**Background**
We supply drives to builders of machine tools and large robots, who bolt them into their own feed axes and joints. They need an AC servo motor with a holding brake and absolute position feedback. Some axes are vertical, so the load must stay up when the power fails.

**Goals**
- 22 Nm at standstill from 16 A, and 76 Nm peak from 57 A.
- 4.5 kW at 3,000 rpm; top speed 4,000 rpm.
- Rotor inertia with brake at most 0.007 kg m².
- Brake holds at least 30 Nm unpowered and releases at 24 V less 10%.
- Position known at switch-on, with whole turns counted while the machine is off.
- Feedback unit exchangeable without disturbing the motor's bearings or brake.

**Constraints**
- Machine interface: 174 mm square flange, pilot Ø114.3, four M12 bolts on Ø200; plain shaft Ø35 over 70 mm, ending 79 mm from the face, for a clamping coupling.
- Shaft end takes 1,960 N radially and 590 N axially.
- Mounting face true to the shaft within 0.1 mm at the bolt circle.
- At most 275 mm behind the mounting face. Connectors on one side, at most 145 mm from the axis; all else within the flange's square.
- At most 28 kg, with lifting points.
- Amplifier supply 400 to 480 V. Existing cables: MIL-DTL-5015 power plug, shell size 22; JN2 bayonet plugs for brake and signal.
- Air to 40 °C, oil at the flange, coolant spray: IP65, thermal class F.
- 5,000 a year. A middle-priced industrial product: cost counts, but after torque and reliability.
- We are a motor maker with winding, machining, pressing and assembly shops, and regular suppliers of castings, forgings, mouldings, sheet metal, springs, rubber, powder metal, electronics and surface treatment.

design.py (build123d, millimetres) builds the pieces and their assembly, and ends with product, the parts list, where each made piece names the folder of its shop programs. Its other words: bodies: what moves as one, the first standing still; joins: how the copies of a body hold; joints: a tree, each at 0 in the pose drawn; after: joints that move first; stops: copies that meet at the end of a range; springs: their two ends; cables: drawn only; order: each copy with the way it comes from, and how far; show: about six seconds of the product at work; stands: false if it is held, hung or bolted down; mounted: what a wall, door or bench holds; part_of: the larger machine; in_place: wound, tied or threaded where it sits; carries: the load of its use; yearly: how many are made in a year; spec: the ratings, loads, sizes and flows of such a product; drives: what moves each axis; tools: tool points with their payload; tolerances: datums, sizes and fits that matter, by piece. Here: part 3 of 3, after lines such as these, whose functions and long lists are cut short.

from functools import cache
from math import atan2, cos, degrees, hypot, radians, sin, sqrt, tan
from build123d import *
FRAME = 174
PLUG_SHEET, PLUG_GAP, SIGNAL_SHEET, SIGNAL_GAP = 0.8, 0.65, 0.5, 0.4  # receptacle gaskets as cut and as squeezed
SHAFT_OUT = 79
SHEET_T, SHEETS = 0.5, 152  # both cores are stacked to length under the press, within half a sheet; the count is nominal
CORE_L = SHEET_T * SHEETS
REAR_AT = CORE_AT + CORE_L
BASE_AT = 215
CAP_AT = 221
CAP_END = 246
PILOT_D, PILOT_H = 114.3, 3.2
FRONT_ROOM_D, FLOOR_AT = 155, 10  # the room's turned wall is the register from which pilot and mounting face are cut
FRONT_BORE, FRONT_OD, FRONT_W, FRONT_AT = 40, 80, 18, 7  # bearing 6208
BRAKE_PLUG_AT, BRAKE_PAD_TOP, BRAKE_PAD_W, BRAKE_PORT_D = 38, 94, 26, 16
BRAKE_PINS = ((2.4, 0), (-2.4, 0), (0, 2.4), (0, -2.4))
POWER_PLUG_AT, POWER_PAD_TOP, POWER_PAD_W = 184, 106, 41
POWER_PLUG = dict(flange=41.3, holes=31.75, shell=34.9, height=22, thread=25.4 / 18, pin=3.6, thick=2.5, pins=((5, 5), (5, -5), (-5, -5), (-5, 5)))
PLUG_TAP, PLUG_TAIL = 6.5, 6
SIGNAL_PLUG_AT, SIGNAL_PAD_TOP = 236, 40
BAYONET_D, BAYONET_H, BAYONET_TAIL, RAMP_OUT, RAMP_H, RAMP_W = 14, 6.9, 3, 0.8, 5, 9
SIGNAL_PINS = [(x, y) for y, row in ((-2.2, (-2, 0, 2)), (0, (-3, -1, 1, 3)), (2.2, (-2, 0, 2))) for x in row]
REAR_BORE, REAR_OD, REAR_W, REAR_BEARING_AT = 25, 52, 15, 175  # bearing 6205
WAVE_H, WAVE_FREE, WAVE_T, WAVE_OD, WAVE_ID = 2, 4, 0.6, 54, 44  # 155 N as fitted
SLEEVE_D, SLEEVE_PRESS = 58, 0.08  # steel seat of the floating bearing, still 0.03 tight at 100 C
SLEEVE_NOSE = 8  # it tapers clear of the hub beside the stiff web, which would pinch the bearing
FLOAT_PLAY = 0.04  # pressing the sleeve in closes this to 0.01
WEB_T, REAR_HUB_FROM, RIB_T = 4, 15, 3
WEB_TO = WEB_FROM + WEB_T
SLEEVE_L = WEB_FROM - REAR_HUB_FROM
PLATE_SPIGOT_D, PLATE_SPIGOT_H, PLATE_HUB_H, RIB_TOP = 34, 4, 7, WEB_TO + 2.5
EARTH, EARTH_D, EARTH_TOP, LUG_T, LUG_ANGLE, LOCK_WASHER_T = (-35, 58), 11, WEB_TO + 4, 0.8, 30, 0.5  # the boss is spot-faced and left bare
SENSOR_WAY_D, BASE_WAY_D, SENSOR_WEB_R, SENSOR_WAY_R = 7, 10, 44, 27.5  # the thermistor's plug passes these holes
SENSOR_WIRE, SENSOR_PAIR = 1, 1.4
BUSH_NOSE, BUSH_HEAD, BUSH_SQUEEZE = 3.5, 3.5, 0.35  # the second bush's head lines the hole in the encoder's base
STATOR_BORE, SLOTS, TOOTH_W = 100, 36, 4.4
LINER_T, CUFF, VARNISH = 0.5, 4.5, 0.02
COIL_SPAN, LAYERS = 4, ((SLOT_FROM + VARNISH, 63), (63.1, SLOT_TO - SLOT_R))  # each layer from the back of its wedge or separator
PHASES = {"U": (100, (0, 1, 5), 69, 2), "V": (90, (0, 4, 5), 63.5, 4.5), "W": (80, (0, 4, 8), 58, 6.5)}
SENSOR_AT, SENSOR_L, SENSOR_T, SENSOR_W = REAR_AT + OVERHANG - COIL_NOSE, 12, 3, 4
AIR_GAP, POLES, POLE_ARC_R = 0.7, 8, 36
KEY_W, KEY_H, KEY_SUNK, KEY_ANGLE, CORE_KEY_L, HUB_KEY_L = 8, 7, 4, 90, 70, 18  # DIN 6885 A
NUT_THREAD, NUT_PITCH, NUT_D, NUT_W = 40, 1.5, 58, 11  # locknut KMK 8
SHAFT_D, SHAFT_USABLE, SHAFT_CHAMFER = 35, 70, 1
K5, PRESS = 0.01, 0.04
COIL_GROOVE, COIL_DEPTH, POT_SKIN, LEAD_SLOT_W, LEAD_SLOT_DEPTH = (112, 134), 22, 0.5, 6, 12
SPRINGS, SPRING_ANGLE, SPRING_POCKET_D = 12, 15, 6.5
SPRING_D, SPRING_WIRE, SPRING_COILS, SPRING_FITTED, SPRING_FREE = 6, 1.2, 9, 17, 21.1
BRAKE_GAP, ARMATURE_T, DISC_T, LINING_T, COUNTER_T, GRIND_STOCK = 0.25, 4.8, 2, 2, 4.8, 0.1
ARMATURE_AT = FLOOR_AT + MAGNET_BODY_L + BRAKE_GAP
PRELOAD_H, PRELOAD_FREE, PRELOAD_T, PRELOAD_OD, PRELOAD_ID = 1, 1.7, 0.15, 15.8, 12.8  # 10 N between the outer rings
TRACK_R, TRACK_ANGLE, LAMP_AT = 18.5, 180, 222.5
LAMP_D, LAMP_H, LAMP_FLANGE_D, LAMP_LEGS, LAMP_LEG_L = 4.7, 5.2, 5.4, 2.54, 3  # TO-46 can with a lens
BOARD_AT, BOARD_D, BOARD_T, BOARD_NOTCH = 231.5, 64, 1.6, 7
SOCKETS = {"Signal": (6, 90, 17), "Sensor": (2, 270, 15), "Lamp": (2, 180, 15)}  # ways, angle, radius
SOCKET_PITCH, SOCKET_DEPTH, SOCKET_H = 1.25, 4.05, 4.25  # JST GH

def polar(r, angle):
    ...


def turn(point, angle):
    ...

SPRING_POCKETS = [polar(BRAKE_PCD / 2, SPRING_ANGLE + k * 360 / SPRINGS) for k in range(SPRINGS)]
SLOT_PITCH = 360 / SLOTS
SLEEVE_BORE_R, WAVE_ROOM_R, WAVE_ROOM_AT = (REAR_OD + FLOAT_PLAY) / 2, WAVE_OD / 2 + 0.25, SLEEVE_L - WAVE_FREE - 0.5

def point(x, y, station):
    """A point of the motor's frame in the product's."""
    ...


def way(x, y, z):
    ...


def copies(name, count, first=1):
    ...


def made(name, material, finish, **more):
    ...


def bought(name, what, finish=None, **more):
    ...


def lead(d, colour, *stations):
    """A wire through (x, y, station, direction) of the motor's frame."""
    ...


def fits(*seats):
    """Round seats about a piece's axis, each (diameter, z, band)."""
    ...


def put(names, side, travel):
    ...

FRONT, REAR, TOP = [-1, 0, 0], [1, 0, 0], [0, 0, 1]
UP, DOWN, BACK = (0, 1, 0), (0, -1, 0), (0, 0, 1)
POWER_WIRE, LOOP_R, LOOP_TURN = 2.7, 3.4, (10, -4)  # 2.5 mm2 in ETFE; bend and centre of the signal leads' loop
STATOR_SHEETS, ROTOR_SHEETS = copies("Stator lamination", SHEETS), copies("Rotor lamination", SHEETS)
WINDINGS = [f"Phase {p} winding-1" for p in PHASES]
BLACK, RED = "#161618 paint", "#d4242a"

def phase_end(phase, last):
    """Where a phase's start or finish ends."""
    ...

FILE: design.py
def power_pin(k):
    x, y = POWER_PLUG["pins"][k]
    return x, POWER_PAD_TOP + PLUG_GAP - PLUG_TAIL, POWER_PLUG_AT - y, UP


def plug_pin(name, k):
    ways, angle, r = SOCKETS[name]
    return (*turn((r + 4.6, (k - (ways - 1) / 2) * SOCKET_PITCH), angle), BOARD_AT + BOARD_T + SOCKET_H / 2)


def star_link(a, b):
    start, end = phase_end(a, 1), phase_end(b, 1)
    across = [q - p for p, q in zip(start, end)]
    return lead(1.8, "white", (*start, across), (*end, across))


def signal_lead(k, pin, colour):
    """A loop over the board lets the cap be lifted off before the plug is pulled"""
    (x, y, z), (px, py), (cx, cy) = plug_pin("Signal", k), SIGNAL_PINS[pin], LOOP_TURN
    top = z + 2 * LOOP_R
    return lead(0.8, colour, (x, y, z, UP), (x, y + LOOP_R, z + LOOP_R, BACK), (x, y, top, DOWN), (x, cy, top, DOWN), (cx, cy - cx + x, top, (1, 0, 0)), (2 * cx - x, cy, top, UP),
                (cx - x, y + 1, top - 2, (-0.5, 0.8, -0.2)), (px, SIGNAL_PAD_TOP + SIGNAL_GAP - BAYONET_TAIL, SIGNAL_PLUG_AT - py, UP))


def round_about(r, angle, station, sense):
    """A point of a lead that runs round the axis."""
    return *polar(r, angle), station, (*polar(sense, angle + 90), 0)


def phase_lead(phase, colour, pin, layer, rise, dive):
    """Straight back through the window, round a loop under the red plate, and out through the port. The loop lets the receptacle come 120 off its seat"""
    z, (inner, outer) = SERVICE_AT + layer * SERVICE_PITCH, SERVICE_R
    loop = [round_about(inner, 50, z, -1), round_about(inner, 24.5, z, -1), (*polar((inner + outer) / 2, 15.5), z, (*polar(1, 15.5), 0)), round_about(outer, 23, z, 1), round_about(outer, 48, z, 1), round_about(outer, 73, z, 1)]
    return lead(POWER_WIRE, colour, (*phase_end(phase, 0), BACK), *rise, *loop, *dive, power_pin(pin))


def brake_lead(k):
    """A coil of slack in the port lets the receptacle come 45 off its seat"""
    start, foot, end = -0.6 - 1.4 * k, FRONT_ROOM_D / 2 + 0.5 + k * BRAKE_LOOP_PITCH / 2, 630 - 180 * k

    def spiral(r, angle, lift=0, climb=0.08, inward=0):
        c, s = polar(1, angle)
        return r * s, foot + BRAKE_LOOP_PITCH * angle / 360 + lift, BRAKE_PLUG_AT - r * c, (c - inward * s, climb, s + inward * c)

    return lead(1.3, "yellow", (start, COIL_GROOVE[1] / 2 - POT_SKIN, ARMATURE_AT - 7, UP), (start, foot - 6, BRAKE_PLUG_AT - BRAKE_LOOP_R - 1, (0, 1, 0.2)),
                *[spiral(BRAKE_LOOP_R, angle) for angle in range(90, end + 1, 60)], spiral(3.4, end + 110, 2.3, 0.5, 0.55),
                (BRAKE_PINS[k][0], BRAKE_PAD_TOP + PLUG_GAP - BAYONET_TAIL, BRAKE_PLUG_AT, UP))


def sensor_lead(k):
    """Triple-insulated wire; a loop under the red plate lets the plug be passed through each cover before that is seated"""
    x, z, web, way = (0.5 - k) * SENSOR_PAIR, SERVICE_AT + 3.5, -SENSOR_WEB_R, -SENSOR_WAY_R
    loop = [(x, web - 5, z, DOWN), (-12, web - 20 - x, z, (-1, 0, 0)), (-24 - x, web - 6, z, UP), (-13, web + 5 + x, z, (1, 0, 0)), (-6, web + 5 + x, z, (1, 0, 0)), (-x, way - 5, z, UP)]
    return lead(SENSOR_WIRE, "blue", (x, web, SENSOR_AT + SENSOR_L, BACK), (x, web, REAR_AT + WEB_TO + BUSH_HEAD, BACK), *loop, (-x, way, BASE_AT - WEB_T - BUSH_NOSE, BACK),
                (-x, way, CAP_AT, BACK), (-x, -NOTCH_R, BOARD_AT, (0, 0.2, 1)), (*plug_pin("Sensor", k), UP))


SERVICE_AT, SERVICE_PITCH, SERVICE_R, BRAKE_LOOP_R, BRAKE_LOOP_PITCH = REAR_AT + RIB_TOP + 1.5, 3, (56, 74), 6, 2.7
NOTCH_R = BOARD_D / 2 - BOARD_NOTCH / 2
# Colour, contact, layer of the loop, and the bends into and out of the loop
PHASE_WAYS = {
    "U": ("red", 2, 2, [(-9, 68, 196, (0.1, -0.05, 1)), (1, 63, 206, (0.9, -0.45, 0))], [(6, 74.5, 205.5, (-1, 0.2, -0.1)), (-4, 82, 197, (-0.25, 0.75, -0.6))]),
    "V": ("white", 1, 1, [(2.5, 63, 193, (0.05, -0.1, 1)), (12, 57, 203, (0.9, -0.4, 0))], [(7.5, 80, 197, (-0.5, 0.7, -0.5))]),
    "W": ("black", 0, 0, [(21, 51.5, 200, (0.9, -0.4, 0))], [(9, 77, 190.5, (-0.35, 0.5, -0.8))]),
}
PHASE_LEADS = [phase_lead(p, *ways) for p, ways in PHASE_WAYS.items()]
LUG_END = [a + b for a, b in zip(EARTH, polar(11, LUG_ANGLE))]
EARTH_LEAD = lead(POWER_WIRE, "green", (*LUG_END, REAR_AT + EARTH_TOP + LOCK_WASHER_T + 2.1, (*polar(1, LUG_ANGLE), 0)), (-12, 74.5, 192, (0.35, 0.5, -0.8)), power_pin(3))
BRAKE_LEADS = [brake_lead(k) for k in range(2)]
SENSOR_LEADS = [sensor_lead(k) for k in range(2)]

LAMP_LEADS = [lead(0.9, colour, (-TRACK_R, y, LAMP_AT - LAMP_LEG_L + 0.5, (-1, 0, 0)), (-NOTCH_R, y, LAMP_AT + 3, (-0.2, 0, 1)), (-NOTCH_R, y, BOARD_AT, (0.2, 0, 1)), (*plug_pin("Lamp", k), (1, 0, 0)))
              for k, (y, colour) in enumerate(((LAMP_LEGS / 2, "red"), (-LAMP_LEGS / 2, "black")))]
SIGNAL_LEADS = [signal_lead(k, *pin) for k, pin in enumerate(((3, "red"), (0, "black"), (4, "blue"), (5, "white"), (2, "orange"), (6, "green")))]

product = {
    "name": "AC servo motor, 22 Nm, with holding brake",
    "yearly": 5000,
    "pieces": {
        **made("Front housing", "cast iron", BLACK),
        **made("Intermediate ring", "aluminium A380", BLACK),
        **made("Rear housing", "aluminium A380", BLACK),
        **made("Stator lamination", "electrical steel M400-50A", BLACK),  # only the outside of the finished stack is painted
        **made("Slot liner", "PET", "white plastic"),  # liners, wedges, separators and the coil insulator are PET faced with aramid paper
        **made("Slot wedge", "PET", "white plastic"),
        **made("Slot separator", "PET", "white plastic"),
        **made("Bearing sleeve", "steel C45", "steel"),
        **made("Rating label", "PET", "#f0d800 plastic"),
        **made("Encoder label", "PET", "#f0d800 plastic"),
        **made("Shaft", "alloy steel 42CrMo4", "steel"),
        **made("Rotor lamination", "electrical steel M400-50A", "steel"),
        **made("Rotor end plate", "stainless steel 304", "stainless steel"),
        **made("Bearing retainer", "steel DC01", "zinc steel"),
        **made("Magnet body", "mild steel S235", "zinc steel"),
        **made("Coil insulator", "PET", "white plastic"),
        **made("Brake spring", "spring steel", "steel"),
        **made("Armature", "mild steel S235", "steel"),
        **made("Brake disc", "steel DC01", "steel"),
        **made("Brake lining", "bakelite", "#4a3c30 plastic"),  # a phenolic holding-brake compound, of static friction 0.4 on ground steel
        **made("Counter plate", "mild steel S235", "steel"),
        **made("Brake spacer", "stainless steel 303", "stainless steel"),
        **made("Brake hub", "sintered steel", "steel"),
        **made("Plate gasket", "foam", "black rubber"),
        **made("Red plate", "aluminium A380", RED + " paint"),
        **made("Coupling slider", "PPSU", "white plastic"),
        **made("Encoder base", "aluminium A380", RED + " paint"),
        **made("Encoder spindle", "stainless steel 303", "stainless steel"),
        **made("Bearing spacer", "stainless steel 303", "stainless steel"),
        **made("Lamp holder", "PBT-GF30", "black plastic"),
        **made("Encoder board", "FR4", "green"),
        **made("Encoder cap", "PBT-GF30", RED + " plastic"),
        **{f"Phase {p} winding": {"bought": "enamelled copper wire 3 x 1.06 mm, class F: stator winding of 12 coils of 9 turns, 16 A", "finish": "copper", "material": "copper", "grams": 740} for p in PHASES},
        **bought("Brake coil", "enamelled copper wire 0.53 mm: brake coil of 640 turns, 24 V 30 W", "copper", material="copper", grams=487),
        **bought("Potting", "epoxy potting resin", "black plastic", material="epoxy", grams=17),
        **bought("Phase paper", "aramid paper tape 10 x 0.25, class F", "white plastic", material="aramid paper", grams=1),
        **bought("Binding tape", "glass cloth tape 10 x 0.25, class F", "white plastic", material="glass cloth", grams=2),
        **bought("Magnet", "NdFeB block magnet N45SH 37.5 x 30 x 4.5, nickel plated", "nickel", grams=38),
        **bought("Thermistor", "NTC thermistor 10k, 200 C, for motor windings: double sleeve and triple-insulated leads, 4 kV", "blue plastic", grams=1),
        **bought("Dowel", "ISO2338 6x20"),
        **bought("Housing bolt", "ISO4762 M6x60", "blackened steel"),
        **bought("Tie bolt", "ISO4762 M6x130", "blackened steel"),
        **bought("Hub key", "parallel key DIN 6885 A 8 x 7 x 18", "steel", material="steel", grams=7),
        **bought("Core key", "parallel key DIN 6885 A 8 x 7 x 70", "steel", material="steel", grams=30),
        **bought("Locknut", "locknut KMK 8 with locking screw, M40 x 1.5", "steel", material="steel", grams=105, threads=[{"male": False, "d": NUT_THREAD, "pitch": NUT_PITCH, "from": [0, 0, 0], "to": [0, 0, NUT_W]}]),
        # All four bearings are sealed or shielded, and filled with a synthetic polyurea grease for 150 C
        **bought("Front bearing inner ring", "ball bearing 6208-2RS, 40 x 80 x 18", "steel", grams=110),
        **bought("Front bearing outer ring", "ball bearing 6208-2RS, 40 x 80 x 18", "steel", grams=260),
        **bought("Rear bearing inner ring", "BEARING 6205"),
        **bought("Rear bearing outer ring", "BEARING 6205"),
        **bought("Encoder bearing inner ring", "BEARING 688"),
        **bought("Encoder bearing outer ring", "BEARING 688"),
        **bought("Circlip", "circlip DIN 471 40 x 1.75", "blackened steel", material="spring steel", grams=6, flexible=True),
        **bought("Spindle clip", "DIN6799 6"),
        **bought("Shaft seal", "radial shaft seal DIN 3760 AS 40 x 62 x 7, FKM", "black rubber", material="rubber FKM", grams=22),
        **bought("Wave washer", f"wave spring washer {WAVE_OD} x {WAVE_ID} x {WAVE_T}, free height {WAVE_FREE}", "blackened steel", material="spring steel", grams=3.6, flexible=True),
        **bought("Preload washer", f"wave spring washer {PRELOAD_OD} x {PRELOAD_ID} x {PRELOAD_T}, free height {PRELOAD_FREE}", "blackened steel", material="spring steel", grams=0.1, flexible=True),
        **bought("Retainer screw", "ISO4762 M4x10", "blackened steel"),
        **bought("Counter plate screw", "ISO7380 M5x25", "blackened steel"),
        **bought("Brake screw", "ISO4762 M5x12", "blackened steel"),
        **bought("Plate screw", "ISO4762 M4x12", "blackened steel"),
        **bought("Encoder screw", "ISO4762 M4x16", "blackened steel"),
        **bought("Receptacle screw", "ISO7045 M3x8", "blackened steel"),
        **bought("Earth screw", "ISO7045 M4x8"),
        **bought("Board screw", "ISO7045 M2.5x6"),
        **bought("Cap screw", "ISO10642 M3x8", "blackened steel"),
        **bought("Signal screw", "TAPPING 2.2x6.5", "blackened steel"),
        **bought("O ring", "ORING 80x1.5"),
        **bought("Lead bush", "slit sealing grommet for two 1 mm leads, for a 7 mm hole in a 4 mm wall, silicone", "black rubber", material="silicone"),
        **bought("Stop washer", "shim washer DIN 988 4 x 8 x 1", "steel", material="steel"),
        **bought("Gap shim", "shim washer 5 x 8 x 0.5", "steel", material="steel"),
        **bought("Sealing washer", "bonded seal 5.7 x 9 x 1 for M5, steel with NBR lip", "zinc steel", material="steel"),
        **bought("Earth washer", "serrated lock washer DIN 6798 A 4.3", "zinc steel", material="steel"),
        **bought("Earth lug", "crimp ring terminal M4, 2.5 mm2", "tin", material="copper", grams=1),
        **bought("Power receptacle", "circular connector, box receptacle MS3452 22-22P, 4 rear-release crimp pins with reducing sleeves for 2.5 mm2, 46 A 500 V", BLACK, grams=60),
        **bought("Brake receptacle", "circular connector, bayonet receptacle JN2 on a square flange, 4 crimp pins, 5 A", "black plastic", grams=6),
        **bought("Signal receptacle", "circular connector, bayonet receptacle JN2, 10 crimp pins, 3 A", "black plastic", grams=6),
        **bought("Brake gasket", "flange gasket 25.4 square, NBR 0.8", "black rubber", material="rubber NBR"),
        **bought("Power gasket", "flange gasket for shell size 22, NBR 0.8", "black rubber", material="rubber NBR"),
        **bought("Signal gasket", "flange gasket for the JN2 receptacle, NBR 0.5", "black rubber", material="rubber NBR"),
        **bought("Code disc", "chrome-on-glass code disc 44 x 12 x 1, nonius tracks of 1024 lines", "clear", material="glass", grams=4),
        **bought("Encoder lamp", "infrared encoder LED 850 nm with collimating lens, TO-46, 1.4 V 20 mA", "nickel", grams=0.3),
        **bought("Count magnet", "NdFeB disc magnet N35SH 6 x 2.5, magnetised across its diameter", "nickel", grams=0.5),
        **bought("Signal socket", "connector socket JST GH SM06B, 6 ways, 1 A", "white plastic", grams=0.3),
        **bought("Signal plug", "connector plug JST GHR-06V, 6 ways, 1 A", "white plastic", grams=0.2),
        **bought("Two way socket", "connector socket JST GH SM02B, 2 ways, 1 A", "white plastic", grams=0.2),
        **bought("Two way plug", "connector plug JST GHR-02V, 2 ways, 1 A", "white plastic", grams=0.1),
    },
    "bodies": {
        "stator": ["Front housing-1"],
        # The brake disc floats along its spline, and the slider across its tongues
        "rotor": ["Shaft-1", *ROTOR_SHEETS, *copies("Rotor end plate", 2), *copies("Magnet", 2 * POLES), "Hub key-1", "Core key-1", "Locknut-1", "Front bearing inner ring-1", "Circlip-1",
                  "Rear bearing inner ring-1", "Brake hub-1", "Brake disc-1", *copies("Brake lining", 2), "Coupling slider-1", "Encoder spindle-1", *copies("Encoder bearing inner ring", 2),
                  "Spindle clip-1", "Code disc-1", "Count magnet-1"],
        "armature": ["Armature-1"],
    },
    "joins": [
        # Not listed: thread-locker on every screw in metal but the earth screw, and a film of sealant in the three joints of housings and stator
        *[[a, b, "glue"] for stack in (STATOR_SHEETS, ROTOR_SHEETS) for a, b in zip(stack, stack[1:])],
        *[[name, STATOR_SHEETS[0], "glue"] for name in copies("Slot liner", SLOTS)],
        *[[f"{name}-{k}", f"Slot liner-{k}", "glue"] for name in ("Slot wedge", "Slot separator") for k in range(1, SLOTS + 1)],
        *[[name, WINDINGS[0], "tie"] for name in (*copies("Phase paper", 2), *copies("Binding tape", 2))],
        *[[f"Phase {p} winding-1", f"Slot liner-{round(PHASES[p][0] / SLOT_PITCH + COIL_SPAN / 2) + 1}", "glue"] for p in PHASES],
        ["Thermistor-1", "Phase V winding-1", "glue"],
        ["Rating label-1", STATOR_SHEETS[SHEETS // 2], "glue"],
        ["Encoder label-1", "Encoder cap-1", "glue"],
        *[[name, ROTOR_SHEETS[SHEETS // 2 - 1 + k // POLES], "glue"] for k, name in enumerate(copies("Magnet", 2 * POLES))],
        [ROTOR_SHEETS[SHEETS // 2], "Shaft-1", "glue"],  # retaining compound, here and round the front bearing
        ["Front bearing outer ring-1", "Front housing-1", "glue"],
        *[[name, "Intermediate ring-1", "press"] for name in copies("Dowel", 2)],
        *[[name, "Rear housing-1", "press"] for name in copies("Dowel", 2, 3)],
        *[[name, "Shaft-1", "press"] for name in ("Front bearing inner ring-1", "Rear bearing inner ring-1", "Brake hub-1")],
        ["Bearing sleeve-1", "Rear housing-1", "press"],
        ["Circlip-1", "Shaft-1", "snap"],
        ["Shaft seal-1", "Front housing-1", "press"],  # its rubber rim is 0.3 oversize, and is drawn as fitted
        ["Lead bush-1", "Rear housing-1", "snap"],
        ["Lead bush-2", "Red plate-1", "snap"],
        *[[name, "Magnet body-1", "glue"] for name in ("Coil insulator-1", "Potting-1")],
        ["Brake coil-1", "Potting-1", "glue"],
        *[[name, "Brake disc-1", "glue"] for name in copies("Brake lining", 2)],
        # All four rings of the encoder's bearings slide into place, and their bond cures under the preload
        *[[name, "Encoder spindle-1", "glue"] for name in copies("Encoder bearing inner ring", 2)],
        *[[name, "Encoder base-1", "glue"] for name in copies("Encoder bearing outer ring", 2)],
        ["Spindle clip-1", "Encoder spindle-1", "snap"],
        *[[name, "Encoder spindle-1", "glue"] for name in ("Code disc-1", "Count magnet-1")],
        ["Lamp holder-1", "Encoder base-1", "glue"],
        ["Encoder lamp-1", "Lamp holder-1", "glue"],
        *[[name, "Encoder board-1", "solder"] for name in ("Signal socket-1", *copies("Two way socket", 2))],
        ["Signal plug-1", "Signal socket-1", "snap"],
        *[[f"Two way plug-{k}", f"Two way socket-{k}", "snap"] for k in (1, 2)],
    ],
    "joints": [
        {"name": "shaft", "type": "hinge", "on": "stator", "moves": "rotor", "at": point(0, 0, FRONT_AT), "axis": REAR, "after": {"brake": BRAKE_GAP}},
        {"name": "brake", "type": "slide", "on": "stator", "moves": "armature", "at": point(0, 0, ARMATURE_AT), "axis": FRONT, "range": [0, BRAKE_GAP]},
    ],
    "stops": [
        {"joint": "brake", "at": 0, "between": ["Armature-1", "Brake lining-1"]},
        {"joint": "brake", "at": BRAKE_GAP, "between": ["Armature-1", "Magnet body-1"]},
    ],
    "springs": [{"copy": name, "from": ["stator", point(*p, ARMATURE_AT - SPRING_FITTED)], "to": ["armature", point(*p, ARMATURE_AT)]} for name, p in zip(copies("Brake spring", SPRINGS), SPRING_POCKETS)],
    "drives": [{"joint": "shaft", "by": ["Phase U winding-1", "Magnet-1"], "rated": 22, "peak": 76, "speed": 4000 * 6, "brake": True}],
    "tools": [{"on": "Shaft-1", "at": point(0, 0, -SHAFT_OUT), "payload_kg": 200}],
    # Rails, all from the machine's cabinet, where their breaker and fuses are:
    #   amplifier, 3 phases to 480 V, 16 A at stall and 57 A peak: power receptacle, leads of 2.5 mm2, phases U, V and W, star point; the fourth pin earths the rear housing
    #   24 V 1.24 A, switched by the amplifier's brake relay and cut by the stop circuit: brake receptacle (two of its pins are free), two leads of 0.5 mm2, brake coil
    #   5 V 0.3 A and 6 V battery: signal receptacle, six leads (5 V, 0 V, data pair, battery, shield), encoder board; the battery feeds only the turn counter, about 20 uA
    #   the board feeds the lamp (20 mA) and reads the winding's thermistor, each by two leads
    "cables": [*PHASE_LEADS, star_link("V", "U"), star_link("U", "W"), EARTH_LEAD, *BRAKE_LEADS, *SENSOR_LEADS, *LAMP_LEADS, *SIGNAL_LEADS],
    "order": [
        {"group": "stator", "steps": [
            {"put": STATOR_SHEETS[:1]},
            *[put(name, REAR, 1) for name in STATOR_SHEETS[1:]],
            put(copies("Slot liner", SLOTS), REAR, CORE_L + 2 * CUFF),
            put(copies("Slot separator", SLOTS), REAR, CORE_L + 2 * CUFF),  # each goes in as soon as its slot has the lower coil
            *[{"put": [name], "in_place": "wound"} for name in WINDINGS],
            put(copies("Slot wedge", SLOTS), REAR, 105),
            {"put": copies("Phase paper", 2), "in_place": "threaded"},
            put("Thermistor-1", REAR, 15),
            {"put": copies("Binding tape", 2), "in_place": "tied"},
        ]},
        {"group": "core", "steps": [
            {"put": ROTOR_SHEETS[:1]},
            *[put(name, REAR, 1) for name in ROTOR_SHEETS[1:]],
            put(copies("Magnet", POLES), FRONT, 40),
            put(copies("Magnet", POLES, POLES + 1), REAR, 40),
        ]},
        {"group": "rotor", "steps": [
            {"put": ["Shaft-1"]},
            put(["Hub key-1", "Core key-1"], way(*polar(1, KEY_ANGLE), 0), 15),
            put("Rotor end plate-1", REAR, 125),
            put("@core", REAR, 125),
            put("Rotor end plate-2", REAR, 50),
            put("Locknut-1", REAR, 45),
            put("Brake hub-1", FRONT, 135),  # the rotor is then balanced to G2.5, by drilling the shaft's collar and the rear end plate
            put(["Rear bearing inner ring-1", "Rear bearing outer ring-1"], REAR, 30),  # pressed by its inner ring, with the shaft's drive end on the anvil
        ]},
        {"group": "disc", "steps": [{"put": ["Brake disc-1"]}, put("Brake lining-1", FRONT, 5), put("Brake lining-2", REAR, 5)]},
        {"group": "brake", "steps": [
            {"put": ["Magnet body-1"]},
            put("Coil insulator-1", REAR, 25),
            put("Brake coil-1", REAR, 25),
            {"put": ["Potting-1"], "in_place": "poured"},
            put(copies("Brake spring", SPRINGS), REAR, 20),
            put(copies("Brake spacer", 4), REAR, 5),
            put("Armature-1", REAR, 15),
            put("@disc", REAR, 10),
            put(copies("Gap shim", 4), REAR, 5),
            put("Counter plate-1", REAR, 5),
            put(copies("Counter plate screw", 4), REAR, 30),
        ]},
        {"group": "ring", "steps": [{"put": ["Intermediate ring-1"]}, put(copies("Dowel", 2), REAR, 15)]},
        {"group": "rear", "steps": [{"put": ["Rear housing-1"]}, put(copies("Dowel", 2, 3), FRONT, 15), put("Wave washer-1", FRONT, 40), put("Bearing sleeve-1", FRONT, 40)]},
        {"group": "board", "steps": [{"put": ["Encoder board-1"]}, put(["Signal socket-1", *copies("Two way socket", 2)], REAR, 5)]},
        {"group": "encoder", "steps": [
            {"put": ["Encoder base-1"]},
            put(["Encoder bearing inner ring-2", "Encoder bearing outer ring-2"], FRONT, 20),
            put("Bearing spacer-1", FRONT, 15),
            put("Preload washer-1", FRONT, 10),
            put(["Encoder bearing inner ring-1", "Encoder bearing outer ring-1"], FRONT, 10),
            put("Lamp holder-1", REAR, 15),
            put("Encoder lamp-1", REAR, 15),
            put("Encoder spindle-1", REAR, 30),
            put("Spindle clip-1", [0, -1, 0], 15),
            put("Count magnet-1", REAR, 5),
            put("Code disc-1", REAR, 5),
            put("@board", REAR, 5),
            put(copies("Board screw", 4), REAR, 10),
            put("Two way plug-2", [0, -1, 0], 15),
        ]},
        {"group": "cap", "steps": [{"put": ["Encoder cap-1"]}, put("Signal gasket-1", TOP, 5), put("Signal receptacle-1", TOP, 10), put(copies("Signal screw", 4), TOP, 15)]},
        {"put": ["Front housing-1"]},
        put(["Front bearing inner ring-1", "Front bearing outer ring-1"], REAR, 50),
        put("Bearing retainer-1", REAR, 35),
        put(copies("Retainer screw", 4), REAR, 40),
        put("@brake", REAR, 50),
        put(copies("Sealing washer", 4), FRONT, 12),
        put(copies("Brake screw", 4), FRONT, 20),
        put("Brake gasket-1", TOP, 5),
        put("Brake receptacle-1", TOP, 10),
        put(copies("Receptacle screw", 4), TOP, 15),
        put("@rotor", REAR, 140),  # with the brake released, the shaft is turned by hand until the hub drops into the disc, and only then pressed home, by a sleeve on the rear bearing's inner ring
        put("Circlip-1", FRONT, 90),
        put("Shaft seal-1", FRONT, 90),
        put("@ring", REAR, 155),
        put(copies("Housing bolt", 4), FRONT, 70),
        put("@stator", REAR, 145),
        put("@rear", REAR, 60),
        put(copies("Tie bolt", 4), REAR, 140),
        put("Lead bush-1", REAR, 20),
        put("Power gasket-1", TOP, 5),
        put("Power receptacle-1", TOP, 10),
        put(copies("Receptacle screw", 4, 5), TOP, 25),
        put("Earth washer-1", REAR, 10),
        put("Earth lug-1", REAR, 10),
        put("Earth washer-2", REAR, 10),
        put("Earth screw-1", REAR, 15),
        put("Plate gasket-1", REAR, 5),
        put(copies("Stop washer", 4), REAR, 5),
        put("Red plate-1", REAR, 15),
        put(copies("Plate screw", 4), REAR, 20),
        put("Lead bush-2", REAR, 15),
        put("Coupling slider-1", REAR, 20),
        put("O ring-1", REAR, 5),
        put("@encoder", REAR, 15),
        put(copies("Encoder screw", 4), REAR, 20),
        put("Two way plug-1", [0, 0, -1], 15),
        put("O ring-2", REAR, 20),
        put("Signal plug-1", TOP, 15),
        put("@cap", REAR, 25),
        put(copies("Cap screw", 4), REAR, 30),
        put("Encoder label-1", REAR, 5),
        put("Rating label-1", TOP, 5),
    ],
    "show": [
        {"move": {"brake": BRAKE_GAP}, "seconds": 0.4},
        {"move": {"shaft": 180}, "seconds": 1},
        {"move": {"shaft": 1260}, "seconds": 2.4, "steady": True},
        {"move": {"shaft": 0}, "seconds": 2},
        {"move": {"brake": 0}, "seconds": 0.3},
    ],
    # Bands on the sizes as drawn: the pilot, the shaft's end, its two k5 bearing seats, and the seat of the floating bearing
    "tolerances": {
        "Front housing": fits((PILOT_D, -PILOT_H / 2, [-0.025, 0])),
        "Shaft": fits((SHAFT_D, -SHAFT_OUT / 2, [0, 0.01]), (FRONT_BORE + K5, FRONT_AT + FRONT_W / 2, [-0.008, 0.003]), (REAR_BORE + K5, REAR_BEARING_AT + REAR_W / 2, [-0.008, 0.001])),
        "Rear housing": fits((SLEEVE_D, REAR_HUB_FROM + SLEEVE_L / 2, "JS6")),
        "Bearing sleeve": fits((SLEEVE_D + SLEEVE_PRESS, (SLEEVE_L - SLEEVE_NOSE) / 2, "js6"), (REAR_OD + FLOAT_PLAY, WAVE_ROOM_AT / 2, "H6")),
    },
    "carries": [{"on": ["Shaft-1"], "newtons": 1960}],
    "stands": False,
    "mounted": ["Front housing-1"],
    "part_of": "machine tool or robot axis",
    "spec": {
        "size": [SHAFT_OUT + CAP_END, FRAME, None],
        "grams": 25000,
        "mates": [["Front housing-1", "PCD 200"]],
        "volts": 480,
        "watts": 4500,
        "ip": 65,
        "loads": [{"joint": "shaft", "newton_metres": 76}, {"on": "Shaft-1", "newtons": 590, "way": REAR, "at": point(0, 0, -SHAFT_OUT)}],
    },
}
